To: Design
Subject: Hand-cranked coffee grinder for the kitchen wall

Our shops keep asking for a coffee grinder that hangs on the wall, for households with no free worktop. It stores roasted beans, grinds them by hand and catches the grounds. We plan on 20,000 a year.

**Use**
- It holds at least 200 g of beans, shut away from light and dust.
- It catches at least 120 ml of grounds. The user sees how much has been ground and takes it away with one hand.
- The grind can be set by hand, without tools, from about 0.2 to 0.9 mm, and the setting stays put.
- Turning takes no more than 35 N at the hand.
- The bean container comes off for washing without opening the grinding parts.
- It is used daily for ten years in kitchen steam and grease. Everything that touches coffee must meet the food-contact rules.

**Size and mounting**
- At most 330 mm high, 160 mm wide with the handle at rest, and 200 mm out from the wall.
- At most 2.5 kg empty.
- It hangs on the customer's own 4.5 mm wall screws, with heads up to 9 mm across.

**Safety and abuse**
- Moving parts pass fixed ones with at least 10 mm to spare, for the sake of fingers.
- If it jams, 150 N at the handle, anywhere on its circle, must neither break nor loosen anything.
- A 50 N sideways push at the top of the bean container must do no damage.

**Cost and making**
The factory cost should be 55 dollars or less. We make household hardware in metal and wood. Two people at one bench have to assemble 80 a day with hand tools and one small press, so there is no time to fit parts to each other.

## Design

**Which way the shaft points**

I start with the hand. I expect burrs about 30 mm across to need 1 to 2.5 N m, an estimate I still have to test. At 35 N the crank must then be at least 2.5 / 0.035 = 71 mm long.

A vertical shaft with the crank on top is the obvious layout, because the beans fall straight into the burrs. A 71 mm crank with a 25 mm knob sweeps a circle of about 168 mm. With 25 to 30 mm for knuckles at the wall, that uses almost all of the 200 mm depth. The shaft also runs through the bean store, and the user fills it under the crank.

I turn the shaft level, pointing into the room. The crank then swings parallel to the wall and can be longer. At 90 mm the force is 2.5 / 0.09 = 28 N. The knob passes about 30 mm beyond each side of the board, so the user needs some free wall there. Beans go in at the top, the burrs sit in the middle and the grounds land at the bottom, all on a board of 300 x 145 x 18 mm.

**Beans do not fall into a level burr**

This is the price of the level shaft. Flat burrs would need a separate feed screw. I use a cone burr with two spiral flights on its front, which carry the beans into a ring burr. The flights have a 12 mm radius and run in a 13 mm trough, so 1 mm is left and no dead corner forms. A shelf at 35° to the horizontal leads the beans through a window in the ring.

Coarse teeth in the ring crack the beans. Fine teeth on a 25° flank then grind them toward the wall, and the grounds drop down a chute.

Both burrs are stainless steel 420, hardened, because they meet food and damp. Cutting spirals and 68 fine teeth from bar takes too much machine time at 20,000 a year. I have both metal injection moulded and grind only the tooth tips and fits. The moulds ask for teeth that draw and 0.2 mm of stock on the tips.

**Setting the gap from behind**

The beans push the cone toward the wall, which opens the gap. One stop behind the shaft therefore takes that thrust. A nut at the front would turn with the crank and need its own lock. I put a bought M5 wing screw through the back of the housing, with a 5 mm ball between it and the shaft. One turn moves the cone 0.8 mm and the gap 0.8 x sin 25° = 0.34 mm.

The travel is 2.5 mm, so the gap runs from touching to 1.06 mm. At the coarse end the wings meet the board, so the screw cannot fall out. A return spring pushes the shaft back with 19 to 31 N, which keeps the burrs apart when the mill runs empty. A second spring under the wings holds the setting by friction.

**Housing and the jammed crank**

The housing splits across the shaft, 51 mm in front of the board, into a body on two legs and a cover. Both are sand-cast grey iron. Aluminium would be lighter, but the mass limit does not require it and I would want bushes for the shaft. In iron the shaft runs directly in reamed 8 mm bores, which saves two parts and serves the cost aim. At 28 N the front bearing carries about 61 N on 8 x 13.5 mm, or 0.6 MPa. Casting asks for draft, fillets and 1.5 mm of stock on the machined faces.

A jam gives 150 N x 90 mm = 13.5 N m. The shaft is weakest at the crank's 6.1 mm square. The shear there is 13,500 / (0.208 x 6.1³) = 286 MPa, and with bending the equivalent stress is about 510 MPa. That is too much for free-cutting steel, so the shaft is 42CrMo4, which yields above 650 MPa when quenched and tempered.

The crank is blanked from 3 mm C45 strip and hardened, which is cheaper than a forging. A round cap nut, hand tight and with thread lock, keeps it on its square. The beech knob spins on a pin that is peened into the crank.

Each leg is 6 x 15 mm at the foot. Bending and crank torque together put about 16 N m on it, or some 80 MPa, well inside what a 200 MPa iron bears. When the knob is pushed along the board's length, a sole 18 mm long would leave its screw only 9 mm of lever to the edge: 16,000 / 9 = 1.8 kN, and that edge would dent the wood.

So each sole is 48 mm long. The pressure then grows from the screw to the edge and acts 16 mm from the screw, which carries 16,000 / 16 = 1.0 kN, or 70 MPa in M5. On 24 x 18.5 mm of wood that makes 2 x 1,000 / 444 = 4.5 MPa at the edge, and mahogany bears about 7 MPa across the grain. The screws go into tee nuts driven in from the back. Tightening at 2 N m pulls these in with some 2 kN, so a jam does not seat them deeper.

The board is mahogany and hangs by two keyholes. Grinding can lift with 28 N, and the mill weighs only about 20 N, so a third wall screw goes through the board just above one sole.

**Pottery next to iron**

Glass would let light reach the beans, and a sheet-metal hopper needs drawing tools and seams. I buy a glazed earthenware hopper of about 0.69 litre. Pottery varies by 1 to 2 %, and nobody has time to match parts. So the 39 mm neck stands in a 44 mm socket, and a ribbed silicone seal fills the difference.

A thumb screw through the hopper's back, between two soft bushes, steadies it some 87 mm higher up. The user reaches the screw through the 72 mm mouth. A turned mahogany lid lies on top.

The cup is pressed glass with raised marks. Its rim slides on two folded rails of a 1.2 mm steel holder, with 1 mm of play sideways and 0.7 mm in height. The crank has to be turned up before the cup comes out.

**Putting it together**

1. The tee nuts go into the board, and the holder, wing screw and setting spring onto the body. The body is screwed to the board.
2. Ball, shaft and cone drop in as one. The ring follows; its two lugs are not opposite, so it fits one way only.
3. Return spring, shim and cover close the housing with two screws.
4. The hopper goes in with its seal and bushes and gets its thumb screw; then comes the cup.
5. The knob is peened to the crank on the small press. Crank, cap nut with its thread lock and lid come last.

**Check against the brief**

- Height 300 mm of 330, width 145 mm of 160 with the crank hanging: met. Depth 184 mm of 200 at the finest setting: met.
- Mass: about 2.1 kg by estimate, to be weighed.
- Beans: 0.69 litre x 0.35 kg/l = 0.24 kg, met on that density. Light and dust: met by the opaque hopper and its lid.
- Grounds: 145 ml to the brim, but they heap up under the outlet, so 120 ml is to be tested. The marks in the clear glass show the amount. One hand can slide the cup out once the crank is turned up. Holding the cup safely is missed: only weight and friction keep it in its rails, and cranking could shake the glass out. Each rail needs a raised stop in front that the cup is lifted over. The rim's edge is rounded by 2 mm, so a stop must be about 3 mm high to catch it, and rails with that much play in height no longer guide the cup. A shape of rail and rim that does both has to be worked out. The model that follows does not have it yet, and that holds up its release: the glass must not fall.
- Grind: the gap covers 0 to 1.06 mm. The wing screw needs no tool, but it sits in a 22 mm gap behind the housing. Finger room there, grain size and the hold of the setting are to be tested.
- Hand force: 28 N at the estimated torque, to be tested.
- Washing: met. With the thumb screw out, the hopper lifts from its socket and the housing stays shut. A few crumbs stay in the ring's grooves.
- Wall screws: met, with 5 mm slots and 10 mm of room for the heads.
- Finger clearance: met. At the coarsest setting the rivet under the knob passes the hopper at 14.8 mm. The pottery's 2 % on some 100 mm of depth can take 2 mm: 14.8 - 2 = 12.8 mm, which leaves some room for the wing screw's cast height and the crank's give. A crank 5 mm nearer the wall would pass at 9.8 mm even with true pottery, and miss.
- 150 N jam: the calculated sections hold, and the whole is to be tested. Hand tight alone, the cap nut could work loose, so it has thread lock, as the foot screws do. The long soles press the wood with 4.5 MPa of the 7 it bears, so it should not dent there. Under the tee nuts' 17 mm flanges, though, tightening presses it with at least 2,000 / 194 = 10 MPa, so it gives way and the foot screws can slacken. The nuts need wider flanges or backing washers, in wider recesses. The test must show that nut and screws stay tight.
- 50 N on the hopper: I estimate 2 mm of movement at the rim, to be tested.
- Food contact and ten years' use: to be tested. Beans and grounds rub along the iron of trough and chute, which rusts in steam if bare and can shed the cream paint if covered. A food-safe coating has to be chosen first.
- 80 a day: to be tested. The seal and the one-way ring serve it.
- Cost: not costed, so the 55 dollars are not shown. Prices of the pieces and bench time have to be added up before release. The bearings without bushes, the stamped crank and the bought screws serve it.

design.py (build123d, millimetres) builds the pieces and their assembly, and ends with product, the parts list, where each made piece names the folder of its shop programs. Its other words: bodies: what moves as one, the first standing still; joins: how the copies of a body hold; joints: a tree, each at 0 in the pose drawn; after: joints that move first; holds_by: the pair that keeps a setting, or hand, or load; loose: taken away before the rest moves; stops: copies that meet at the end of a range; followers: pushed along until they touch; springs: their two ends; order: each copy with the way it comes from, and how far; show: about six seconds of the product at work; stands: false if it is held, hung or bolted down; mounted: what a wall, door or bench holds; comes_out: pulls right out; yearly: how many are made in a year; spec: the ratings, loads, sizes and flows of such a product.

FILE: design.py
import math
from functools import cache

from build123d import *

# The mill lies on its back; on the wall, -x is up.

# Board
BOARD_L, BOARD_W, BOARD_T = 300, 145, 18
SCOOP_L, SCOOP_W, SCOOP_R = 43, 42.5, 62
EDGE_R, STEP_IN, STEP_H = 5, 6, 1.5
KEYHOLES, KEY_D, KEY_SLOT, KEY_L = (-110, 120), 11, 5, 12  # for two 4.5 wall screws, which are not supplied
KEY_LIP, KEY_DEEP = 4, 8
LOCK_AT, LOCK_D, LOCK_SINK = (0, 50), 5, 9.5  # for a third wall screw, which keeps the crank from lifting the board
TEE_H, TEE_T, TEE_FLANGE, TEE_BARREL, TEE_PRONG, TEE_PRONG_W = 8, 1.2, 17, 6.5, 5, 3.5  # tee nut M5 x 8
TEE_RECESS_D, TEE_RECESS = 20, 4

# Housing, measured from where the shaft crosses the joint of body and cover
SHAFT_X, JOINT_Z, DRAFT = 33, 69, 2
RIM_R, BELL_R, BELL_H, BOSS_R, BOSS_TOP, BOSS_EDGE, BOSS_SINK = 23.5, 16, 28.5, 8, 45.5, 2, 10
EAR_Y, EAR_R, EAR_T = 30, 9.5, 8.5
PAD_X, PAD_W, PAD_TOP = -25, 15, 26
COLLAR_X, COLLAR_R = -35, 27
NECK_END, SOCKET_R, THROAT_R = -26.5, 22, 17
TROUGH_R, TROUGH_L = 13, 16  # round the cone's flights, which sweep it empty
POT_DEEP, CHAMBER_R, CHAMBER_DEEP = 29, 17.5, 25
SEAT_D, SEAT_DEEP, REGISTER, NOTCH_D = 38, 13, 2, 6
HUB_D, HUB_TOP, HUB_END, SOCKET_END = 14, -9.5, -29.5, -21.5
OUTLET_X, OUTLET_L, OUTLET_W, CHUTE_W, CHUTE_DEEP, ROOF_T = 27, 22, 42, 18, 20, 5
LEG_W, LEG_T, LEG_TOP_Y, LEG_LOW_Y, LEG_H = 15, 6, 36, 38, JOINT_Z - BOARD_T
FOOT_Y, FOOT_END, FOOT_W, FOOT_T = 44, 51.5, 48, 6.5  # soles long enough that a jam does not dent the board
EAR_TAP, EAR_DRILL, OUTLET_TAP, OUTLET_DRILL, SCREW_HOLE = 9.5, 12, 8.5, 11, 5.5
STOCK, PRINT = 1.5, 10  # on cast faces that are machined; length of the cores' prints

# Burrs
CONE_R, FLANK = 15, 25  # radius of both burrs at the exit; half angle of their flanks
RING_D, RING_NIP, RING_TIP, RING_MOUTH = 37.96, 0.04, 12.5, 13.1  # the ring stands proud by the nip, so that the cover clamps it
RING_H = SEAT_DEEP + REGISTER + RING_NIP
LUG_D, LUG_ANGLE = 5.7, 83  # the lugs are not opposite, so the ring fits one way only
WINDOW_ANGLE = 120  # where the beans fall in
RING_COARSE, COARSE_DEEP, RING_FINE, RING_STEEP, RING_TWIST = 12, (1.5, 2.1), 36, 80, 12
CONE_TEETH, CONE_STEEP, CONE_BACK, CONE_TWIST = 32, 56, 27, 18
FINE_DEEP = (0.35, 0.75)  # of the fine teeth, at the exit and at their inner end
FLIGHTS, FLIGHT_R, FLIGHT_LEAD, FLIGHT_END, CREST = 2, 12, 32, 28.5, 10  # left-handed: turned clockwise, they feed toward the exit
CONE_H, CONE_HUB, CONE_TAPER, NOSE_R = 32.5, 6, 18.5, 6.8
SKIRT_D, SKIRT_DEEP = 17, 7  # the cone's hollow back covers the rear bearing
TIP_STOCK, GRIND_STOCK = 0.2, 0.1  # ground off the teeth, and off the ring's pilot and ends, after hardening
FINER, COARSER = 1, 1.5  # end travel from the setting as drawn; the exit gap is 0 to 1.06
CONE_Z = -SEAT_DEEP - FINER

# Shaft
BORE_D, JOURNAL_D = 8, 7.94
DRIVE_D, DRIVE_FLATS, DRIVE_L, CRANK_SQUARE, FIT = 10, 8.5, 9, 6.1, 0.12
DRIVE_Z = CONE_Z + SKIRT_DEEP
BALL_D, BALL_HOLE, BALL_DEEP = 5, 5.1, 4
STUD_D, STUD_L, RELIEF_D, RELIEF_L = 6, 8, 4.7, 1.6  # M6
POCKET_D, POCKET_TOP, SHIM_D, SHIM_T = 14.5, 31, 14, 1  # for the return spring and its shim, DIN 988

# Adjuster, a wing screw DIN 316 M5 x 16
WING_SCREW_D = 5  # thread's major diameter
WING_SCREW_PITCH = 0.8  # thread pitch, coarse
WING_SCREW_L = 16  # length under the boss
WING_SCREW_E = 26  # across the wings
WING_SCREW_H = 13  # height of the wings over the seat
WING_SCREW_M = 6.5  # height of the boss
WING_SCREW_D2 = 11  # boss diameter at the seat
WING_SCREW_D3 = 9  # boss diameter at the top
WING_SCREW_G = 2.8  # wing thickness at the middle plane
PITCH = WING_SCREW_PITCH
ADJUSTER_Z = WING_SCREW_H + COARSER - LEG_H  # at the coarsest setting the wings meet the board
SHAFT_END = ADJUSTER_Z + WING_SCREW_L + BALL_D - BALL_DEEP

# Springs: wire, outer diameter, active coils, free length, fitted length
RETURN_SPRING = (1.2, 12, 3, 17, POCKET_TOP - SHIM_T - CONE_Z - CONE_H)  # keeps the level shaft back on its ball with 19 to 31 N
SETTING_SPRING = (1, 9, 2, 10, HUB_END - ADJUSTER_Z)  # its friction keeps the adjuster where it is set

# Crank, cap nut and knob
CRANK_Z, CRANK_T, CRANK_R, CRANK_W, CRANK_POSE = 68.5, 3, 90, 12, 5
CRANK_SLANT, CRANK_STRAIGHT, CRANK_EYES = 22, 36, (15.5, 18, 13.5)
CRANK_HOLE, SLOT_L, SLOT_W, SLOT_PITCH = 7, 10, 4.5, 32
CRANK_TOP = CRANK_Z + CRANK_T
NUT_R, NUT_H, NUT_WAIST, DOME_R = 6.4, 16, 4.6, 4.7
NUT_TAP, NUT_DRILL = 9.5, 11.3
SQUARE_TOP, NUT_SINK = CRANK_TOP + 0.4, 9.4  # the square runs right through the crank
KNOB_H, KNOB_BORE = 38, 7.5
KNOB = [(6.4, 0, 0), (7.2, 1.6, 4), (4.9, 10, 13), (13.8, 25.5, 16), (10, KNOB_H, 8)]  # radius, height, rounding
PIN_D, PIN_COLLAR, PIN_COLLAR_T = 7, 11, 2
PIN_L = PIN_COLLAR_T + KNOB_H + 0.4
WASHER, TIP_D, TIP_PEEN = (5.3, 10, 1), 5, (7.5, 1.1)  # ISO 7089 M5, under the pin's peened tip
TAIL_D, TAIL_HOLE, TAIL_PEEN = 6, 6.1, (9, 1.5)

# Hopper rows: x, half width, half depth, corner y, corner z, rib width, rib height
SHOULDER_X = -36.5
HOPPER = [(-144, 43, 43, 31, 31, 8, -5), (-136, 50, 47, 37, 35, 9, -4), (-130, 63, 56.5, 53, 47, 11, 3), (-123, 63.5, 56, 53, 47, 11, 3.5),
          (-97, 61, 51.5, 53, 46.5, 11, 3.5), (-69, 56, 45.5, 52, 45.5, 11, 3), (-64, 55, 44.5, 52, 45.5, 11, 3), (-62, 54.5, 44, 51.5, 45, 11, 3),
          (-59.5, 52.5, 42.5, 48.5, 42.5, 10.5, 3), (-48, 42.5, 36, 36, 32.5, 8, 1.5), (SHOULDER_X, 26.5, 26.5, 19.5, 19.5, 5, -2)]
HOLLOW = [(-136, 34, 34, 24.5, 24.5, 6, -4), (-126, 57, 50, 46, 40, 10, -3), (-97, 56.5, 47, 46, 39.5, 10, -2), (-67, 51, 40.5, 45, 39, 10, -1),
          (-61, 47, 38, 41.5, 36, 9, -1), (-48, 33, 29, 26.5, 24.5, 7, -1), (SHOULDER_X - 2.5, 17, 17, 12, 12, 3, -2)]
HOPPER_BACK, HOPPER_WALL, MOUTH_D = LEG_H - 2.5, 4.5, 72  # flattened toward the board
NECK_D, NECK_BORE, NECK_L = 39, 32, 9
SEAL_BORE, SEAL_WALL, SEAL_FLANGE, SEAL_RIB_D, SEAL_RIBS = 38.6, 1.1, 50, 45.4, (4.2, 7.6)  # the ribs take up the scatter of casting and pottery
STEADY_X, STEADY_L, KNURL_D, KNURL_T = -118, 25, 20, 4  # a thumb screw, DIN 653 M5, holds the hopper's back to the board
STEADY_HOLE, BUSH_BORE, BUSH_D, BUSH_T, BUSH_L, BUSH_SQUEEZE = 12, 8, 18, 3, 2, 0.5  # a soft bush from each side keeps it off the pottery
TEE_NUTS = [*[(SHAFT_X, s * FOOT_Y) for s in (-1, 1)], (SHAFT_X + STEADY_X, 0)]
LID_D, LID_T, LID_CROWN, LID_EDGE = 94, 13, 4, 4
SPIGOT_D, SPIGOT_L = MOUTH_D - 1.5, 12

# Holder and cup
SHEET, BEND_R, RELIEF, SLIT = 1.2, 1, 3, 0.4
HOLDER_W, HOLDER_L, HOLDER_H, HOLDER_Z, RAIL_W, STOP_L = 73, 67, 10.5, -47.5, 7, 8
WINDOW_W, WINDOW_H, STOP_Y = 19, 19, 15
HOLDER_SCREW_Y, HOLDER_SCREW_Z, HOLDER_HOLE, HOLDER_SINK = 16, -13, 6.2, 7.9
CUP_RIM, CUP_RIM_T, CUP_TOP, CUP_BOTTOM = (69.6, 65.5), 7.4, (57, 54), (54, 48)
CUP_H, CUP_WALL, CUP_BASE, CUP_R = 70, 3, 5, 6
CUP_MARKS = ((24, 12), (38, 28), (52, 12))  # depth below the rim, length

# Slotted countersunk screws: thread, length, head
COVER_SCREW, FOOT_SCREW = (5, 16, 9.2), (5, 20, 9.2)  # DIN 963
HOLDER_SCREW = (4, 8, 7.5)  # DIN 963

DOWN, UP = (Align.CENTER, Align.CENTER, Align.MAX), (Align.CENTER, Align.CENTER, Align.MIN)
SIDES = (-1, 1)


def polar(r, degrees):
    return r * math.cos(math.radians(degrees)), r * math.sin(math.radians(degrees))


def rounded(*corners):
    """A face through corners (x, y) or (x, y, rounding)."""
    with BuildSketch(mode=Mode.PRIVATE) as shape:
        Polygon(*[c[:2] for c in corners], align=None)
        for x, y, r in (c for c in corners if len(c) > 2 and c[2]):
            fillet(shape.vertices().sort_by_distance((x, y))[0], r)
    return shape.sketch


def turn(section, axis=Axis.Z, mode=Mode.ADD):
    """Revolves a section drawn in (radius, z), or in (x, radius) about X."""
    return revolve((Plane.XZ * section).faces(), axis, mode=mode)


def flatted(d, across_y, across_x=None):
    """A circle with two flats, or with four."""
    with BuildSketch(mode=Mode.PRIVATE) as shape:
        Circle(d / 2)
        Rectangle(across_x or d + 1, across_y, mode=Mode.INTERSECT)
    return shape.sketch


def board_outline():
    x, y = BOARD_L / 2, BOARD_W / 2
    with BuildSketch(mode=Mode.PRIVATE) as outline:
        with BuildLine():
            Line((0, y), (x - SCOOP_L, y))
            RadiusArc((x - SCOOP_L, y), (x, y - SCOOP_W), -SCOOP_R)
            Line((x, y - SCOOP_W), (x, 0))
            mirror(about=Plane.XZ)
            mirror(about=Plane.YZ)
        make_face()
    return outline.sketch


def make_board():
    with BuildPart() as board:
        extrude(board_outline(), BOARD_T - STEP_H, dir=(0, 0, 1))
        fillet(board.edges().group_by(Axis.Z)[-1], EDGE_R)
        with BuildSketch(Plane.XY.offset(BOARD_T - STEP_H)):
            add(board_outline())
            offset(amount=-STEP_IN)
        extrude(amount=STEP_H)
        with Locations(*[Location((*at, 0), (180, 0, 0)) for at in TEE_NUTS]):
            CounterBoreHole(TEE_BARREL / 2, TEE_RECESS_D / 2, TEE_RECESS)
        with Locations((*LOCK_AT, BOARD_T)):
            CounterSinkHole(LOCK_D / 2, LOCK_SINK / 2, BOARD_T, 90)
        for z, width in ((0, KEY_SLOT), (KEY_LIP, KEY_D - 1)):
            with BuildSketch(Plane.XY.offset(z)), Locations(*[(x, 0) for x in KEYHOLES]):
                SlotCenterPoint((-KEY_L / 2, 0), (0, 0), width)
                Circle(KEY_D / 2)
            extrude(amount=KEY_DEEP - z, mode=Mode.SUBTRACT)
    return board.part


def half_collar(side):
    with BuildPart(mode=Mode.PRIVATE) as collar:
        with BuildSketch() as section:
            with BuildLine():
                Spline((COLLAR_X + 0.3, COLLAR_R), (NECK_END, SOCKET_R + 3.6), (-17, 21), (-6, 18.5), tangents=((1, -0.05), (1, -0.1)))
                Polyline((-6, 18.5), (-6, 0), (COLLAR_X, 0), (COLLAR_X, SOCKET_R), (COLLAR_X + 0.3, COLLAR_R))
            make_face()
            fillet(section.vertices().sort_by(Axis.Y)[-1], 1.5)
        revolve(axis=Axis((0, 0, 0), (side, 0, 0)), revolution_arc=180)
    return collar.part


def neck_room():
    """The socket for the hopper's neck and its seal, with a lead-in, and the throat below it"""
    mouth = SOCKET_R + 0.8
    with BuildPart(mode=Mode.PRIVATE) as room:
        for x, half_width in ((NECK_END - 1, THROAT_R), (-1, TROUGH_R - STOCK - 0.5)):
            with BuildSketch(Plane.YZ.offset(x)):
                Ellipse(half_width, THROAT_R + 0.1)
        loft()
        turn(rounded((COLLAR_X - PRINT - 3, 0), (NECK_END + 1, 0), (NECK_END, SOCKET_R, 1.5), (COLLAR_X + 1.5, SOCKET_R), (COLLAR_X - 0.2, mouth), (COLLAR_X - PRINT, mouth)), Axis.X)
    return room.part


def blend(part, solid, radius):
    """Adds a solid to the part, with a fillet along the seam."""
    before = part.part
    add(solid)
    seam = new_edges(before, solid, combined=part.part)
    fillet([e for e in seam if abs(e.center().Z) > 0.01], radius)


def cover_outside():
    with BuildPart() as ears:
        with BuildSketch():
            SlotCenterToCenter(2 * EAR_Y, 2 * EAR_R, rotation=90)
        extrude(amount=EAR_T, taper=DRAFT)
        fillet(ears.edges().group_by(Axis.Z)[-1], 4)
    with BuildPart() as pad:
        with BuildSketch(Plane.XY.offset(PAD_TOP)), Locations((PAD_X / 2 - 3, 0)):
            Rectangle(-PAD_X - 6, PAD_W)
        extrude(amount=-14, taper=-15)
        fillet(pad.edges().filter_by(lambda e: e.center().Z > PAD_TOP - 10), 1.5)
    with BuildPart() as cover:
        with BuildSketch(Plane.XZ):
            with BuildLine():
                Spline((RIM_R, 0), (22, 13), (19, 23), (BELL_R, BELL_H), tangents=((-0.05, 1), (-0.6, 1)))
                Polyline((BELL_R, BELL_H), (0, BELL_H), (0, 0), (RIM_R, 0))
            make_face()
        revolve(axis=Axis.Z)
        blend(cover, half_collar(1), 4)
        blend(cover, ears.part, 3)
        turn(rounded((0, BELL_H), (BELL_R - 1, BELL_H), (BELL_R - 1.2, BELL_H + 2, 1.5), (BOSS_R + 0.3, 38, 9), (BOSS_R, BOSS_TOP, BOSS_EDGE), (0, BOSS_TOP)))
        add(pad.part)
        with BuildPart() as roof:  # of the chute
            with BuildSketch(), Locations((OUTLET_X / 2, 0)):
                Rectangle(OUTLET_X + 2 * STOCK, CHUTE_W + 7)
            extrude(amount=ROOF_T, taper=DRAFT)
    return cover.part


def bean_room():
    """The cover's core: neck socket, throat and the rough trough"""
    r, top = TROUGH_R - STOCK, TROUGH_L - STOCK
    with BuildPart(mode=Mode.PRIVATE) as room:
        turn(rounded((0, -STOCK), (r, -STOCK), (r - 0.6, top, 3), (0, top)))
        add(neck_room())
        split(bisect_by=Plane.XY.offset(-STOCK))
    return room.part


def make_cover():
    with BuildPart() as cover:
        add(cover_outside())
        add(bean_room(), mode=Mode.SUBTRACT)
        split(bisect_by=Plane.YZ.offset(OUTLET_X - 0.5), keep=Keep.BOTTOM)
        for d, deep in ((SEAT_D, REGISTER), (2 * TROUGH_R, TROUGH_L), (POCKET_D, POCKET_TOP)):
            Cylinder(d / 2, deep, align=UP, mode=Mode.SUBTRACT)
        with Locations((0, 0, BOSS_TOP)):
            CounterSinkHole(BORE_D / 2, BOSS_SINK / 2, BOSS_TOP, 90)
        with Locations(*[(0, s * EAR_Y, EAR_T) for s in SIDES]):
            CounterSinkHole(SCREW_HOLE / 2, COVER_SCREW[2] / 2 + 0.2, EAR_T, 90)
    return cover.part


def legs():
    inner = LEG_LOW_Y - LEG_T
    with BuildPart(mode=Mode.PRIVATE) as legs:
        with BuildSketch(Plane.YZ):
            add(rounded((15, 0), (15, -14), (LEG_TOP_Y - LEG_T, -17, 9), (inner, -LEG_H), (LEG_LOW_Y, -LEG_H), (LEG_TOP_Y, 0)))
        extrude(amount=LEG_W, both=True)
        with BuildSketch(Plane.XY.offset(-LEG_H)):
            Rectangle(LEG_W, 2 * FOOT_END)
        extrude(amount=LEG_H, taper=-1, mode=Mode.INTERSECT)
        fillet(legs.edges().filter_by(lambda e: e.length > LEG_H), 3)
        with BuildPart() as foot:
            with BuildSketch(Plane.XY.offset(-LEG_H)), Locations((0, (FOOT_END + inner + 1) / 2)):
                RectangleRounded(FOOT_W, FOOT_END - inner - 1, 4)
            extrude(amount=FOOT_T, taper=DRAFT)
            fillet(foot.edges().group_by(Axis.Z)[-1], 1.5)
        mirror(about=Plane.XZ)
    return legs.part


def body_outside():
    with BuildPart() as body:
        turn(rounded((0, 0), (0, HUB_END), (HUB_D / 2, HUB_END), (HUB_D / 2 + 0.5, -POT_DEEP), (RIM_R - 1.2, -POT_DEEP, 4), (RIM_R, 0)))
        add(half_collar(-1))
        add(legs())
        with BuildPart() as outlet:
            with BuildSketch(), Locations((OUTLET_X + 1.5 * STOCK, 0)):
                Rectangle(OUTLET_L, OUTLET_W, align=(Align.MAX, Align.CENTER))
            extrude(amount=-CHAMBER_DEEP - 2, taper=DRAFT)
            fillet(outlet.edges().group_by(Axis.Z)[0].filter_by(Axis.X), 5)
    return body.part


def body_rooms():
    """The body's core: neck socket, feed slope, the room for the grounds and the chute"""
    with BuildPart(mode=Mode.PRIVATE) as rooms:
        add(neck_room())
        with BuildSketch(Plane.XZ):
            sill = flank_z(RING_TIP) - SEAT_DEEP
            add(rounded((0, sill), (-SEAT_D / 2 - 0.5, sill), (NECK_END + 0.3, -THROAT_R - 0.2), (0, -THROAT_R - 0.2)))
        extrude(amount=THROAT_R, both=True, mode=Mode.SUBTRACT)
        turn(rounded((0, STOCK), (0, HUB_TOP + STOCK), (HUB_D / 2, HUB_TOP + STOCK), (HUB_D / 2 + 0.4, -CHAMBER_DEEP, 2), (CHAMBER_R - 0.6, -CHAMBER_DEEP, 3), (CHAMBER_R + 0.2, STOCK)))
        for x, lean, deep in ((11, 0, CHAMBER_DEEP - 0.5), (OUTLET_X + PRINT, 0.1, CHUTE_DEEP)):
            with BuildSketch(Plane((x, 0, 0), x_dir=(0, 1, 0), z_dir=(1, 0, -lean))):
                add(rounded(*[(s * CHUTE_W / 2, 2 * STOCK) for s in SIDES], *[(-s * (CHUTE_W / 2 - 0.7), -deep, 3) for s in SIDES]))
        loft()
        split(bisect_by=Plane.XY.offset(STOCK), keep=Keep.BOTTOM)
    return rooms.part


def make_body():
    with BuildPart() as body:
        add(body_outside())
        add(body_rooms(), mode=Mode.SUBTRACT)
        split(bisect_by=Plane.YZ.offset(OUTLET_X), keep=Keep.BOTTOM)
        with BuildSketch():
            Circle(SEAT_D / 2)
            Circle(HUB_D / 2 + 2, mode=Mode.SUBTRACT)
            for s in SIDES:
                SlotCenterPoint(polar(SEAT_D / 2 - 2, s * LUG_ANGLE), polar(SEAT_D / 2, s * LUG_ANGLE), NOTCH_D)
        extrude(amount=-SEAT_DEEP, mode=Mode.SUBTRACT)
        Cylinder(HUB_D / 2 + 2, -HUB_TOP, align=DOWN, mode=Mode.SUBTRACT)
        Hole(BORE_D / 2, -SOCKET_END)
        Hole(2.5, -HUB_END)  # M5 for the adjuster
        for s in SIDES:
            with Locations((0, s * EAR_Y)):
                Hole(COVER_SCREW[0] / 2, EAR_DRILL)
            with Locations((0, s * FOOT_Y, FOOT_T - LEG_H)):
                CounterSinkHole(SCREW_HOLE / 2, FOOT_SCREW[2] / 2 + 0.2, FOOT_T, 90)
            with Locations(Location((OUTLET_X, s * HOLDER_SCREW_Y, HOLDER_SCREW_Z), (0, 90, 0))):
                CounterSinkHole(HOLDER_SCREW[0] / 2, HOLDER_HOLE / 2, OUTLET_DRILL, 90)
    return body.part


def flank_z(r):
    """How far above its wide end a burr's flank has this radius."""
    return (CONE_R - r) / math.tan(math.radians(FLANK))


def flank_r(z):
    return CONE_R - z * math.tan(math.radians(FLANK))


def fine_depth(share):
    return TIP_STOCK + FINE_DEEP[0] + share * (FINE_DEEP[1] - FINE_DEEP[0])


def saw_teeth(count, steep, z, inner, outer, turned):
    """A section through teeth, each with a steep face and a long back."""
    face = math.degrees(math.log(outer / inner) / math.tan(math.radians(steep)))
    corners = [(*polar(r, turned + 360 * k / count + lag), z) for k in range(count) for r, lag in ((inner, 0), (outer, face))]
    return Face(Wire.make_polygon(corners))


def ring_tips():
    """Radius and z of the ring's ground tooth tips."""
    return [(CONE_R, 0), (RING_TIP, flank_z(RING_TIP))]

def ring_blank():
    """Coarse teeth in the mouth crack the beans; slanted fine teeth on the flank run to the exit."""
    knee, r, back, front = flank_z(RING_TIP), RING_D / 2, -GRIND_STOCK, RING_H + GRIND_STOCK
    land = r + GRIND_STOCK

    def coarse(z, tip, deep):
        return saw_teeth(RING_COARSE, RING_STEEP, z, tip, tip + deep, -8)

    def fine(share):
        z = back + share * (knee - back)
        tip = flank_r(z) - TIP_STOCK
        return saw_teeth(RING_FINE, RING_STEEP, z, tip, tip + fine_depth(share), RING_TWIST * share)

    with BuildPart(mode=Mode.PRIVATE) as ring:
        turn(rounded((0, back), (r - 0.7, back), (r - 0.25, 0.4), (r - 0.15, knee), (land + 0.1, knee), (land, front - 0.7), (land - 0.7, front), (0, front)))
        with Locations(*[(*polar(SEAT_D / 2, s * LUG_ANGLE), back) for s in SIDES]):
            Cone(LUG_D / 2 - 0.1, LUG_D / 2, knee - back, align=UP)
        loft([fine(k / 3) for k in range(4)], mode=Mode.SUBTRACT)
        loft([coarse(0, RING_TIP + 0.2, COARSE_DEEP[0]), coarse(knee, RING_TIP + 0.1, COARSE_DEEP[0]), coarse(front, RING_MOUTH, COARSE_DEEP[1])], ruled=True, mode=Mode.SUBTRACT)
        with BuildSketch(Plane.XY.offset(knee)):  # window
            Polygon((0, 0), *[polar(2 * RING_D, 180 + s * WINDOW_ANGLE / 2) for s in SIDES], align=None)
        extrude(amount=RING_H, taper=-1, mode=Mode.SUBTRACT)
    return ring.part

def make_ring_burr():
    knee, r = flank_z(RING_TIP), RING_D / 2
    with BuildPart() as ring:
        add(ring_blank())
        turn(rounded(*ring_tips(), (RING_TIP, RING_H), (r, RING_H), (r, knee), (r + LUG_D, knee), (r + LUG_D, 0)), mode=Mode.INTERSECT)
    return ring.part


def cone_tips():
    """Radius and z of the cone's ground tooth tips."""
    return [(CONE_R, 0), (FLIGHT_R, flank_z(FLIGHT_R))]


def flights():
    """The spiral breakers, which sweep the trough and press the beans into the ring."""
    root, crest, start = CONE_HUB - 0.5, FLIGHT_R, flank_z(FLIGHT_R) - 3

    def face(way, steep):
        return [polar(r, way * (CREST / 2 + math.degrees(math.log(crest / r) / math.tan(math.radians(steep))))) for r in (root, math.sqrt(root * crest), crest)]

    front, back = face(-1, CONE_STEEP), face(1, CONE_BACK)
    with BuildSketch(Plane.XY.offset(start), mode=Mode.PRIVATE) as section:
        with BuildLine():
            ThreePointArc(front)
            ThreePointArc(front[-1], (crest, 0), back[-1])
            ThreePointArc(back)
            Polyline(back[0], polar(root - 1, 20), front[0])
        make_face()
    length = FLIGHT_END + 1 - start
    with BuildPart(mode=Mode.PRIVATE) as spiral:
        with PolarLocations(0, FLIGHTS):
            add(Solid.extrude_linear_with_rotation(section.sketch.face(), (0, 0, start), (0, 0, length), -360 * length / FLIGHT_LEAD))
        turn(rounded((0, FLIGHT_END + 0.5), (CONE_R, FLIGHT_END - 0.8), (CONE_R, CONE_H), (0, CONE_H)), mode=Mode.SUBTRACT)
    return spiral.part


def cone_blank():
    knee, step = flank_z(FLIGHT_R), SKIRT_DEEP + DRIVE_L
    root, bore = FLIGHT_R - FINE_DEEP[1], (JOURNAL_D + FIT) / 2

    def fine(share):
        tip = flank_r(share * knee) + TIP_STOCK
        return saw_teeth(CONE_TEETH, CONE_STEEP, share * knee, tip - fine_depth(share), tip, -CONE_TWIST * share)

    with BuildPart(mode=Mode.PRIVATE) as cone:
        loft([fine(k / 4) for k in range(6)])
        turn(rounded((FLIGHT_R + 1, knee - 0.9), (FLIGHT_R - 3, knee + 2.4), (FLIGHT_R + 1, knee + 2.4)), mode=Mode.SUBTRACT)  # lead-in of the fine teeth
        turn(rounded((0, knee - 1), (root + 0.3, knee - 1), (CONE_HUB, CONE_TAPER, 6), (CONE_HUB, FLIGHT_END - 2), (NOSE_R, FLIGHT_END + 1), (NOSE_R, CONE_H, 0.5), (0, CONE_H)))
        add(flights())
        turn(rounded((0, 0), (SKIRT_D / 2 + 0.2, 0), (SKIRT_D / 2, SKIRT_DEEP, 1), (0, SKIRT_DEEP)), mode=Mode.SUBTRACT)
        extrude(flatted(DRIVE_D + FIT, DRIVE_FLATS + FIT), step, mode=Mode.SUBTRACT)
        turn(rounded((0, step), (bore + 0.25, step), (bore, step + 0.25), (bore, CONE_H), (0, CONE_H)), mode=Mode.SUBTRACT)
    return cone.part


def make_cone_burr():
    with BuildPart() as cone:
        add(cone_blank())
        turn(rounded(*cone_tips(), (CONE_R + 1, flank_z(FLIGHT_R)), (CONE_R + 1, 0)), mode=Mode.SUBTRACT)
    return cone.part


def shaft_profile():
    """Radius and z, from the rear end to the front."""
    r, drive, shoulder, top = JOURNAL_D / 2, DRIVE_D / 2, DRIVE_Z + DRIVE_L, CRANK_TOP + STUD_L
    return [(r - 0.4, SHAFT_END), (r, SHAFT_END + 0.4), (r, DRIVE_Z), (drive, DRIVE_Z), (drive, shoulder - 0.3), (drive - 0.3, shoulder), (r, shoulder),
            (r, SQUARE_TOP - 0.2), (r - 0.2, SQUARE_TOP), (RELIEF_D / 2, SQUARE_TOP), (RELIEF_D / 2, SQUARE_TOP + RELIEF_L), (STUD_D / 2, SQUARE_TOP + RELIEF_L),
            (STUD_D / 2, top - 0.7), (STUD_D / 2 - 0.7, top)]


def make_shaft():
    with BuildPart() as shaft:
        turn(rounded((0, SHAFT_END), *shaft_profile(), (0, CRANK_TOP + STUD_L)))
        for z, length, across, flats in ((DRIVE_Z, DRIVE_L, DRIVE_FLATS, 2), (CRANK_Z, SQUARE_TOP - CRANK_Z, CRANK_SQUARE, 4)):
            with Locations((0, 0, z)), PolarLocations(across / 2 + 1, flats, 90):
                Box(2, DRIVE_D, length, align=UP, mode=Mode.SUBTRACT)
        with Locations((0, 0, SHAFT_END)):
            Cylinder(BALL_HOLE / 2, BALL_DEEP, align=UP, mode=Mode.SUBTRACT)
    return shaft.part


def make_tube(bore, outer, length):
    with BuildPart() as tube:
        Cylinder(outer / 2, length, align=UP)
        Hole(bore / 2)
    return tube.part


def make_spring(wire, outer, coils, free, fitted):
    return make_tube(outer - 2 * wire, outer, fitted)


def crank_outline():
    dx, dy = polar(CRANK_STRAIGHT / 2, CRANK_SLANT)
    mid = CRANK_R / 2
    eyes = list(zip((0, mid, CRANK_R), CRANK_EYES))
    with BuildSketch(mode=Mode.PRIVATE) as outline:
        with BuildLine():
            Line((mid - dx, -dy), (mid + dx, dy))
            TangentArc((mid - dx, -dy), (0, 0), tangent=(-dx, -dy))
            TangentArc((mid + dx, dy), (CRANK_R, 0), tangent=(dx, dy))
            offset(amount=CRANK_W / 2)
        make_face()
        for x, d in eyes:
            with Locations((x, 0)):
                Circle(d / 2)
        fillet([v for v in outline.vertices() for x, d in eyes if abs(math.hypot(v.X - x, v.Y) - d / 2) < 1e-4 and abs(v.Y) > 1e-4], 8)
        with Locations(Location((mid, 0), CRANK_SLANT)):
            Circle(CRANK_HOLE / 2, mode=Mode.SUBTRACT)
            with GridLocations(SLOT_PITCH, 0, 2, 1):
                RectangleRounded(SLOT_L, SLOT_W, 1.5, mode=Mode.SUBTRACT)
        add(flatted(JOURNAL_D + FIT, CRANK_SQUARE + FIT, CRANK_SQUARE + FIT), mode=Mode.SUBTRACT)
        with Locations((CRANK_R, 0)):
            Circle(TAIL_HOLE / 2, mode=Mode.SUBTRACT)
    return outline.sketch


def make_crank():
    with BuildPart() as crank:
        extrude(crank_outline(), CRANK_T, dir=(0, 0, 1))
    return crank.part


def nut_section():
    """Two beads, a waist, a ring and a dome."""
    with BuildSketch(mode=Mode.PRIVATE) as section:
        add(rounded((0, 0), (NUT_R, 0, 0.4), (NUT_R, 1.2, 0.8), (NUT_R - 0.9, 2.2, 0.5), (NUT_R, 2.8, 0.6), (NUT_R, 3.8, 0.8), (NUT_WAIST, 5.8, 0.8), (NUT_WAIST, 7, 0.8),
                    (NUT_R, 8.2, 0.8), (NUT_R, 9.5, 0.8), (DOME_R, 10.4, 0.6), (DOME_R, NUT_H, DOME_R - 0.2), (0, NUT_H)))
    return section.sketch


def make_cap_nut():
    with BuildPart() as nut:
        turn(nut_section())
        with Locations(Rot(X=180)):
            CounterSinkHole(STUD_D / 2, NUT_SINK / 2, NUT_DRILL, 90)
    return nut.part


def knob_section():
    return rounded((KNOB_BORE / 2, 0), *KNOB, (KNOB_BORE / 2, KNOB_H))


def make_knob():
    with BuildPart() as knob:
        turn(knob_section())
    return knob.part


def pin_section(tail, tip):
    """Tail, collar, shank and tip; the ends are given from the outside in."""
    return rounded(*tail, (TAIL_D / 2, 0), (PIN_COLLAR / 2, 0, 0.3), (PIN_COLLAR / 2, PIN_COLLAR_T, 0.5), (PIN_D / 2, PIN_COLLAR_T, 0.2), (PIN_D / 2, PIN_L), (TIP_D / 2, PIN_L), *tip[::-1])


def make_knob_pin():
    def peened(shank, z, d, height):
        return [(0, z + height), (d / 2, z + height, abs(height) - 0.2), (d / 2, z), (shank / 2, z)]

    with BuildPart() as pin:
        turn(pin_section(peened(TAIL_D, -CRANK_T, TAIL_PEEN[0], -TAIL_PEEN[1]), peened(TIP_D, PIN_L + WASHER[2], *TIP_PEEN)))
    return pin.part


def hopper_section(x, a, b, y, z, rib, high, back=HOPPER_BACK):
    """Four bulging faces with a rib at each corner."""
    def face(bulge, corner, half):
        foot = corner - high
        return [(foot + (bulge - foot) * (1.06 - t * t), (half - rib) * t) for t in (0.24, 0.7)] + [(foot, half - rib), (corner - min(high, 0) / 2, half - 0.7 * rib)]
    quarter = face(a, y, z) + [(y, z)] + [p[::-1] for p in face(b, z, y)[::-1]]
    half = quarter + [(-u, v) for u, v in quarter[::-1]]
    poles = [(x, u, v) for u, v in half] + [(x, -u, max(-v, -back)) for u, v in half]
    return Face(Wire(Edge.make_bspline(poles, range(len(poles) + 1), 3, periodic=True)))


def smooth(rows):
    """Cuts the corners off a table of rows, twice."""
    for _ in range(2):
        cuts = [tuple(u + (v - u) * t for u, v in zip(a, b)) for a, b in zip(rows, rows[1:]) for t in (0.25, 0.75)]
        rows = [rows[0], *cuts, rows[-1]]
    return rows


def make_hopper():
    top, end = HOPPER[0][0], SHOULDER_X + NECK_L
    with BuildPart() as hopper:
        loft([hopper_section(*row) for row in smooth(HOPPER)])
        turn(rounded((SHOULDER_X - 2, 0), (end, 0), (end, NECK_D / 2, 1), (SHOULDER_X - 2, NECK_D / 2)), Axis.X)
        loft([hopper_section(*row, HOPPER_BACK - HOPPER_WALL) for row in smooth(HOLLOW)], mode=Mode.SUBTRACT)
        turn(rounded((top, 0), (end, 0), (end, NECK_BORE / 2), (SHOULDER_X, NECK_BORE / 2), (SHOULDER_X - 8, NECK_BORE / 2 + 8), (top + 12, MOUTH_D / 2), (top, MOUTH_D / 2)), Axis.X, Mode.SUBTRACT)
        with Locations((STEADY_X, 0, 0)):
            Cylinder(STEADY_HOLE / 2, LEG_H, align=DOWN, mode=Mode.SUBTRACT)
    return hopper.part


def make_neck_seal():
    """A ribbed sleeve round the neck; the hopper's shoulder stands on its flange."""
    bore, wall, flange = SEAL_BORE / 2, SEAL_BORE / 2 + SEAL_WALL, COLLAR_X - SHOULDER_X
    ribs = [corner for z in SEAL_RIBS for corner in ((wall, z - 1), (SEAL_RIB_D / 2, z - 0.5, 0.4), (SEAL_RIB_D / 2, z + 0.5, 0.4), (wall, z + 1))]
    with BuildPart() as seal:
        turn(rounded((bore, 0), (SEAL_FLANGE / 2, 0), (SEAL_FLANGE / 2, flange), (wall, flange, 0.5), *ribs, (wall, NECK_L), (bore, NECK_L)))
    return seal.part


def make_bush():
    with BuildPart() as bush:
        Cylinder(BUSH_D / 2, BUSH_T, align=DOWN)
        Cylinder(STEADY_HOLE / 2 + 0.1, BUSH_L, align=UP)
        Hole(BUSH_BORE / 2)
    return bush.part


def lid_section():
    r, spigot = LID_D / 2, SPIGOT_D / 2
    return rounded((0, -SPIGOT_L), (spigot, -SPIGOT_L, 2), (spigot, 0), (r, 0, LID_EDGE), (r, LID_T - LID_CROWN, LID_EDGE), (r / 2.5, LID_T, 200), (0, LID_T))


def make_lid():
    with BuildPart() as lid:
        turn(lid_section())
    return lid.part


def make_holder():
    """A plate in the XY plane, with a rail along each side and a stop at the rear end of each rail."""
    half, outer, reach = HOLDER_W / 2, BEND_R + SHEET, HOLDER_W / 2 - RAIL_W

    def hook(start, fold, tip):
        way = math.copysign(SHEET, fold - start)
        return rounded((start, 0), (fold, 0, outer), (fold, HOLDER_H, outer), (tip, HOLDER_H), (tip, HOLDER_H - SHEET), (fold - way, HOLDER_H - SHEET, BEND_R), (fold - way, SHEET, BEND_R), (start, SHEET))

    with BuildPart() as holder:
        with BuildSketch(Plane.YZ.offset(STOP_L + SLIT)):  # rail
            add(hook(0, half, reach))
        extrude(amount=HOLDER_L - STOP_L - SLIT)
        with BuildSketch(Plane.YZ.offset(outer)):  # plate and side wall beside the stop
            add(hook(0, half, reach))
            Rectangle(HOLDER_W, HOLDER_H - RELIEF, align=(Align.CENTER, Align.MIN), mode=Mode.INTERSECT)
        extrude(amount=STOP_L)
        with Locations((0, half, RELIEF)):
            Box(STOP_L + SLIT - RELIEF / 2, SHEET, HOLDER_H - RELIEF, align=(Align.MIN, Align.MAX, Align.MIN))
        with BuildSketch(Plane.XZ.offset(-reach)):  # stop
            add(hook(RELIEF, 0, STOP_L))
        extrude(amount=SHEET + SLIT - RAIL_W)
        with BuildSketch(Plane.XZ.offset(-reach)):  # the stop's broad foot, which the cup's rim meets
            add(hook(RELIEF, 0, STOP_L))
            Rectangle(2 * RELIEF, HOLDER_H - RELIEF, align=(Align.CENTER, Align.MIN), mode=Mode.INTERSECT)
        extrude(amount=reach - STOP_Y)
        with Locations((0, half, 0)):
            Box(2 * RELIEF, 2 * RELIEF, 2 * RELIEF, mode=Mode.SUBTRACT)
        with Locations((HOLDER_SCREW_Z - HOLDER_Z, HOLDER_SCREW_Y, SHEET)):
            CounterSinkHole(HOLDER_HOLE / 2, HOLDER_SINK / 2, SHEET, 90)
        mirror(about=Plane.XZ)
        with BuildSketch(), Locations((HOLDER_SCREW_Z - HOLDER_Z, 0)):
            RectangleRounded(WINDOW_H, WINDOW_W, 2)
        extrude(amount=SHEET, mode=Mode.SUBTRACT)
    return holder.part


def make_cup():
    """Mouth on z = 0; its width lies along y."""
    def outline(z, inset=0):
        w, d = (top + (bottom - top) * z / CUP_H - 2 * inset for top, bottom in zip(CUP_TOP, CUP_BOTTOM))
        with BuildSketch(Plane.XY.offset(z), mode=Mode.PRIVATE) as section:
            RectangleRounded(d, w, CUP_R - inset)
        return section.sketch

    with BuildPart() as cup:
        with BuildSketch():
            RectangleRounded(*CUP_RIM[::-1], CUP_R + 2)
        extrude(amount=CUP_RIM_T)
        fillet(cup.edges().filter_by(Axis.Z, reverse=True), 2)
        loft([outline(1), outline(CUP_H)])
        fillet(cup.edges().group_by(Axis.Z)[-1], 3)
        for z, length in CUP_MARKS:  # raised scale on each wall
            with BuildPart():
                extrude(outline(z, -0.5), 0.5, both=True)
                with BuildSketch(), PolarLocations(0, 2, angular_range=180):
                    Rectangle(length, 2 * CUP_H)
                extrude(amount=CUP_H, mode=Mode.INTERSECT)
        with BuildPart(mode=Mode.SUBTRACT) as room:
            loft([outline(0, CUP_WALL), outline(CUP_H - CUP_BASE, CUP_WALL)])
            fillet(room.edges().group_by(Axis.Z)[-1], 2)
        extrude(outline(CUP_H, 5), -1, mode=Mode.SUBTRACT)  # leaves a standing ring
    return cup.part


@cache
def make_screw(d, length, head):
    with BuildPart() as screw:
        turn(rounded((0, 0), (0, -length), (d / 2 - 0.5, -length), (d / 2, 0.5 - length), (d / 2, (d - head) / 2 - 0.2), (head / 2, -0.2), (head / 2, 0)))
        Box(head, d / 4, d / 2, mode=Mode.SUBTRACT)
    return screw.part


@cache
def make_tee_nut():
    r = TEE_FLANGE / 2
    with BuildPart() as gap:  # where a prong was cut out of the flange
        with BuildSketch():
            Polygon((r - TEE_PRONG_W, 0), (r + 1.5, 0), (r, TEE_PRONG), align=None)
        extrude(amount=TEE_T)
    with BuildPart() as prong:
        with BuildSketch(Plane.XZ):
            Polygon((r - TEE_PRONG_W, TEE_T), (r - 0.3, TEE_T), (r - 0.3, 0), (r - 0.8, -TEE_PRONG), (r - TEE_PRONG_W, 0), align=None)
        extrude(amount=TEE_T)
    with BuildPart() as nut:
        Cylinder(r, TEE_T, align=UP)
        with PolarLocations(0, 4):
            add(gap.part, mode=Mode.SUBTRACT)
            add(prong.part)
        with Locations((0, 0, TEE_T)):
            Cylinder(TEE_BARREL / 2, TEE_H, align=DOWN)
        Hole(FOOT_SCREW[0] / 2)
    return nut.part


def make_thumb_screw():
    with BuildPart() as screw:
        Cylinder(KNURL_D / 2, KNURL_T, align=UP)
        Cylinder(2.5, STEADY_L, align=DOWN)
        chamfer(screw.edges().filter_by(GeomType.CIRCLE).filter_by(lambda e: e.radius > 3 or e.center().Z < 0), 0.5)
        with PolarLocations(KNURL_D / 2, 40):
            Box(0.6, 0.6, KNURL_T, rotation=(0, 0, 45), align=UP, mode=Mode.SUBTRACT)
    return screw.part


def make_wing_screw():
    lobe = 0.165 * WING_SCREW_E
    with BuildPart() as screw:
        with Locations((0, 0, WING_SCREW_M / 2)):
            Cone(WING_SCREW_D2 / 2, WING_SCREW_D3 / 2, WING_SCREW_M)
        for side in (-1, 1):
            with BuildSketch(Plane.XZ):
                with Locations((side * (WING_SCREW_E / 2 - lobe), WING_SCREW_H - lobe)):
                    Circle(lobe)
                with Locations((side * WING_SCREW_D3 / 4, 0.55 * WING_SCREW_M)):
                    Rectangle(WING_SCREW_D3 / 4, 0.7 * WING_SCREW_M)
                make_hull()
            extrude(amount=WING_SCREW_G / 2, both=True, taper=8)  # cast, so thinner away from the middle plane
        with Locations((0, 0, -WING_SCREW_L / 2)):
            Cylinder(WING_SCREW_D / 2, WING_SCREW_L)
        chamfer(screw.edges().group_by(Axis.Z)[0], 0.6 * WING_SCREW_PITCH)
    return screw.part


def make_ball():
    with BuildPart() as ball:
        Sphere(BALL_D / 2)
    return ball.part


HOUSING = Location((SHAFT_X, 0, JOINT_Z))
ROTOR = HOUSING * Rot(Z=CRANK_POSE)
STEADY = HOUSING * Pos(STEADY_X, 0, -HOPPER_BACK)
HOLDER = HOUSING * Plane((OUTLET_X, 0, HOLDER_Z), x_dir=(0, 0, 1), z_dir=(1, 0, 0)).location

if __name__ == "__main__":
    assembly = Compound(children=[
        Location() * make_board(),  # Board-1
        HOUSING * make_body(),  # Body-1
        HOUSING * make_cover(),  # Cover-1
        *[HOUSING * Location((0, s * EAR_Y, EAR_T), (0, 0, 100 + 45 * s)) * make_screw(*COVER_SCREW) for s in SIDES],  # Cover screw
        *[HOUSING * Pos(0, s * FOOT_Y, FOOT_T - LEG_H) * make_screw(*FOOT_SCREW) for s in SIDES],  # Foot screw
        *[Location((*at, TEE_RECESS), (180, 0, 0)) * make_tee_nut() for at in TEE_NUTS],  # Tee nut
        HOUSING * make_hopper(),  # Hopper-1
        HOUSING * Location((SHOULDER_X, 0, 0), (0, 90, 0)) * make_neck_seal(),  # Neck seal-1
        *[STEADY * Location((0, 0, z), (flip, 0, 0)) * make_bush() for z, flip in ((0, 0), (HOPPER_WALL, 180))],  # Hopper bush
        STEADY * Pos(Z=HOPPER_WALL + BUSH_T - BUSH_SQUEEZE) * make_thumb_screw(),  # Hopper screw-1
        HOUSING * Location((HOPPER[0][0], 0, 0), (0, -90, 0)) * make_lid(),  # Lid-1
        HOUSING * Pos(Z=-SEAT_DEEP) * make_ring_burr(),  # Ring burr-1
        ROTOR * Pos(Z=CONE_Z) * make_cone_burr(),  # Cone burr-1
        ROTOR * make_shaft(),  # Shaft-1
        HOUSING * Pos(Z=CONE_Z + CONE_H) * make_spring(*RETURN_SPRING),  # Return spring-1
        HOUSING * Pos(Z=POCKET_TOP - SHIM_T) * make_tube(BORE_D + 0.06, SHIM_D, SHIM_T),  # Shim-1
        ROTOR * Pos(Z=SHAFT_END + BALL_DEEP - BALL_D / 2) * make_ball(),  # Thrust ball-1
        HOUSING * Location((0, 0, ADJUSTER_Z), (180, 0, -30)) * make_wing_screw(),  # Adjuster-1
        HOUSING * Pos(Z=ADJUSTER_Z) * make_spring(*SETTING_SPRING),  # Setting spring-1
        ROTOR * Pos(Z=CRANK_Z) * make_crank(),  # Crank-1
        ROTOR * Pos(Z=CRANK_TOP) * make_cap_nut(),  # Cap nut-1
        ROTOR * Pos(CRANK_R, 0, CRANK_TOP + PIN_COLLAR_T) * make_knob(),  # Knob-1
        ROTOR * Pos(CRANK_R, 0, CRANK_TOP) * make_knob_pin(),  # Knob pin-1
        ROTOR * Pos(CRANK_R, 0, CRANK_TOP + PIN_L) * make_tube(*WASHER),  # Knob washer-1
        HOLDER * make_holder(),  # Holder-1
        *[HOLDER * Pos(HOLDER_SCREW_Z - HOLDER_Z, s * HOLDER_SCREW_Y, SHEET) * make_screw(*HOLDER_SCREW) for s in SIDES],  # Holder screw
        HOLDER * Pos(SHEET + CUP_RIM[1] / 2, 0, (HOLDER_H - CUP_RIM_T) / 2) * make_cup(),  # Cup-1
    ])


def made(folder, material, finish, **more):
    return {"folder": folder, "material": material, "finish": finish, **more}


def thread(male, d, pitch, start, end):
    return [{"male": male, "d": d, "pitch": pitch, "from": [0, 0, start], "to": [0, 0, end]}]


def screw(name, size, pitch, finish):
    d, length, head = size
    return {"bought": name, "material": "steel", "finish": finish, "threads": thread(True, d, pitch, (d - head) / 2 - 0.2, -length)}


def on_axis(z):
    return [SHAFT_X, 0, JOINT_Z + z]


CREAM, AXIS, Z = "#e4dcc0 paint", on_axis(0), [0, 0, 1]
KNOB_AT = list((ROTOR * Pos(CRANK_R, 0, CRANK_TOP + 28)).position)
TURN = 360 / PITCH  # of the adjuster, for each mm

product = {
    "name": "Wall coffee mill",
    "yearly": 20000,
    "pieces": {
        "Board": made("board", "mahogany", "mahogany"),
        "Body": made("body", "cast iron", CREAM, threads=thread(False, 5, PITCH, HUB_END, SOCKET_END)),
        "Cover": made("cover", "cast iron", CREAM),
        "Ring burr": made("ring_burr", "stainless steel 420", "stainless steel"),
        "Cone burr": made("cone_burr", "stainless steel 420", "stainless steel"),
        "Shaft": made("shaft", "alloy steel 42CrMo4", "nickel", threads=thread(True, STUD_D, 1, SQUARE_TOP + RELIEF_L, CRANK_TOP + STUD_L)),
        "Crank": made("crank", "steel C45", "nickel"),
        "Cap nut": made("cap_nut", "free-cutting steel 11SMnPb30", "nickel", threads=thread(False, STUD_D, 1, 0, NUT_TAP)),  # its rings are finely knurled; fitted with thread lock
        "Knob": made("knob", "beech", "black paint"),
        "Knob pin": made("knob_pin", "cold-heading steel C10C", "blackened steel", set=True),
        "Holder": made("holder", "steel DC01", CREAM),
        "Lid": made("lid", "mahogany", "mahogany"),
        "Neck seal": made("neck_seal", "silicone", "white rubber"),
        "Return spring": made("return_spring", "stainless steel 304", "stainless steel"),
        "Setting spring": made("setting_spring", "spring steel", "blackened steel"),
        "Hopper": {"bought": "glazed earthenware hopper 0.7 l", "material": "ceramic", "finish": "#f1ecdc paint", "grams": 480},
        "Cup": {"bought": "pressed glass measuring cup 145 ml", "material": "glass", "finish": "clear", "grams": 150},  # pressed to this shape by a glassworks
        "Thrust ball": {"bought": "BALL 5"},  # loose in its seat, in food grease
        "Shim": {"bought": "shim ring 8 x 14 x 1, stainless, DIN 988", "material": "stainless steel 304", "finish": "stainless steel", "grams": 0.8},
        "Adjuster": {"bought": "wing screw M5 x 16, DIN 316, zinc steel", "material": "malleable iron and steel 4.6", "finish": "zinc steel", "grams": 8.2, "threads": thread(True, WING_SCREW_D, PITCH, -WING_SCREW_L, 0)},
        "Hopper screw": {"bought": "knurled thumb screw DIN 653 M5 x 25, stainless", "material": "stainless steel 303", "finish": "stainless steel", "threads": thread(True, 5, PITCH, 0, -STEADY_L)},
        "Hopper bush": {"bought": "food-grade silicone flanged bush 8 x 12 x 2, flange 18 x 3", "material": "silicone", "finish": "white rubber", "grams": 0.9},
        "Knob washer": {"bought": "ISO7089 M5", "finish": "blackened steel"},
        "Cover screw": screw("slotted countersunk screw DIN 963 M5 x 16, thread lock", COVER_SCREW, 0.8, CREAM),
        "Holder screw": screw("slotted countersunk screw DIN 963 M4 x 8, stainless, thread lock", HOLDER_SCREW, 0.7, "stainless steel"),
        "Foot screw": screw("slotted countersunk screw DIN 963 M5 x 20, thread lock", FOOT_SCREW, 0.8, "zinc steel"),
        "Tee nut": {"bought": "tee nut M5 x 8, four prongs, steel", "material": "mild steel", "finish": "zinc steel", "grams": 2.7, "threads": thread(False, 5, 0.8, TEE_T - TEE_H, TEE_T)},
    },
    "bodies": {
        "frame": ["Board-1"],
        "rotor": ["Shaft-1", "Cone burr-1", "Thrust ball-1", "Crank-1", "Cap nut-1", "Knob pin-1", "Knob washer-1"],
        "knob": ["Knob-1"], "adjuster": ["Adjuster-1"], "cup": ["Cup-1"], "lid": ["Lid-1"],
    },
    "joins": [["Knob pin-1", "Crank-1", "stake"], ["Neck seal-1", "Hopper-1", "press"], ["Hopper bush-1", "Hopper-1", "press"], ["Hopper bush-2", "Hopper-1", "press"]],  # the tee nuts hold by their prongs
    "joints": [
        {"name": "crank", "type": "turn-slide", "on": "frame", "moves": "rotor", "at": AXIS, "axis": Z, "range": [-COARSER, FINER]},
        {"name": "knob", "type": "hinge", "on": "rotor", "moves": "knob", "at": KNOB_AT, "axis": Z},
        {"name": "grind", "type": "screw", "on": "frame", "moves": "adjuster", "at": AXIS, "axis": Z, "pitch": PITCH, "range": [-COARSER * TURN, FINER * TURN],
         "holds_by": ["Setting spring-1", "Adjuster-1"]},  # the burrs' touch ends it on the fine side
        {"name": "cup", "type": "slide", "on": "frame", "moves": "cup", "at": [SHAFT_X + OUTLET_X + 5, 0, JOINT_Z], "axis": Z, "range": [0, HOLDER_L], "comes_out": True,
         "holds_by": "hand", "after": {"crank.turn": 180}},  # on the wall the rails are level, and friction keeps the cup
        {"name": "lid", "type": "slide", "on": "frame", "moves": "lid", "at": [SHAFT_X + HOPPER[0][0], 0, JOINT_Z], "axis": [-1, 0, 0], "range": [0, 30], "loose": True},
    ],
    "stops": [{"joint": "cup", "at": 0, "between": ["Cup-1", "Holder-1"]}, {"joint": "grind", "at": -COARSER * TURN, "between": ["Adjuster-1", "Board-1"]}],
    "followers": [{"joint": "crank.slide", "between": ["Thrust ball-1", "Adjuster-1"], "toward": -1}],
    "springs": [{"copy": "Return spring-1", "from": ["rotor", on_axis(CONE_Z + CONE_H)], "to": ["frame", on_axis(POCKET_TOP - SHIM_T)]},
                {"copy": "Setting spring-1", "from": ["adjuster", on_axis(ADJUSTER_Z)], "to": ["frame", on_axis(HUB_END)]}],
    "order": [
        {"put": ["Board-1"]},
        {"put": ["Tee nut-1", "Tee nut-2", "Tee nut-3"], "from": [0, 0, -1], "travel": 15},
        {"group": "body", "steps": [
            {"put": ["Body-1"]},
            {"put": ["Holder-1"], "from": [1, 0, 0], "travel": 15},
            {"put": ["Holder screw-1", "Holder screw-2"], "from": [1, 0, 0], "travel": 25},
            {"group": "adjuster", "steps": [{"put": ["Adjuster-1"]}, {"put": ["Setting spring-1"], "from": Z, "travel": 20}]},
            {"put": ["@adjuster"], "from": [0, 0, -1], "travel": 35}]},
        {"put": ["@body"], "from": Z, "travel": 20},
        {"put": ["Foot screw-1", "Foot screw-2"], "from": Z, "travel": 70},
        {"group": "spindle", "steps": [
            {"put": ["Shaft-1"]},
            {"put": ["Cone burr-1"], "from": Z, "travel": 95},
            {"put": ["Thrust ball-1"], "from": [0, 0, -1], "travel": 10}]},
        {"put": ["@spindle"], "from": Z, "travel": 45},
        {"put": ["Ring burr-1"], "from": Z, "travel": 95},
        {"put": ["Return spring-1"], "from": Z, "travel": 65},
        {"put": ["Shim-1"], "from": Z, "travel": 55},
        {"put": ["Cover-1"], "from": Z, "travel": 85},
        {"put": ["Cover screw-1", "Cover screw-2"], "from": Z, "travel": 70},
        {"group": "hopper", "steps": [
            {"put": ["Hopper-1"]},
            {"put": ["Neck seal-1"], "from": [1, 0, 0], "travel": 15},
            {"put": ["Hopper bush-1"], "from": [0, 0, -1], "travel": 10},
            {"put": ["Hopper bush-2"], "path": [[0, 0, 45], [-45, 0, 0]]}]},
        {"put": ["@hopper"], "path": [[-12, 0, 0], [0, 0, 130]]},
        {"put": ["Hopper screw-1"], "path": [[0, 0, 45], [-45, 0, 0]]},
        {"put": ["Cup-1"], "from": Z, "travel": 75},
        {"group": "crank", "steps": [
            {"put": ["Crank-1"]},
            {"put": ["Knob pin-1"], "from": Z, "travel": 10},
            {"put": ["Knob-1"], "from": Z, "travel": 50},
            {"put": ["Knob washer-1"], "from": Z, "travel": 10}]},
        {"put": ["@crank"], "from": Z, "travel": 20},
        {"put": ["Cap nut-1"], "from": Z, "travel": 15},
        {"put": ["Lid-1"], "from": [-1, 0, 0], "travel": 20},
    ],
    "stands": False, "mounted": ["Board-1"],
    "spec": {
        "size": [300, 150, 183],
        "loads": [{"on": "Knob-1", "newtons": 150, "way": [0, -1, 0], "at": KNOB_AT}, {"joint": "crank.turn", "newton_metres": 2.5},
                  {"on": "Hopper-1", "newtons": 50, "way": [0, -1, 0], "at": [SHAFT_X + HOPPER[3][0], HOPPER[3][1], JOINT_Z]}],
    },
    "show": [
        {"move": {"lid": 30}, "seconds": 0.6}, {"move": {"lid": 0}, "seconds": 0.6},
        {"move": {"crank.turn": -900}, "seconds": 3, "steady": True},
        {"move": {"cup": HOLDER_L}, "seconds": 1}, {"move": {"cup": 0}, "seconds": 0.8},
    ],
}
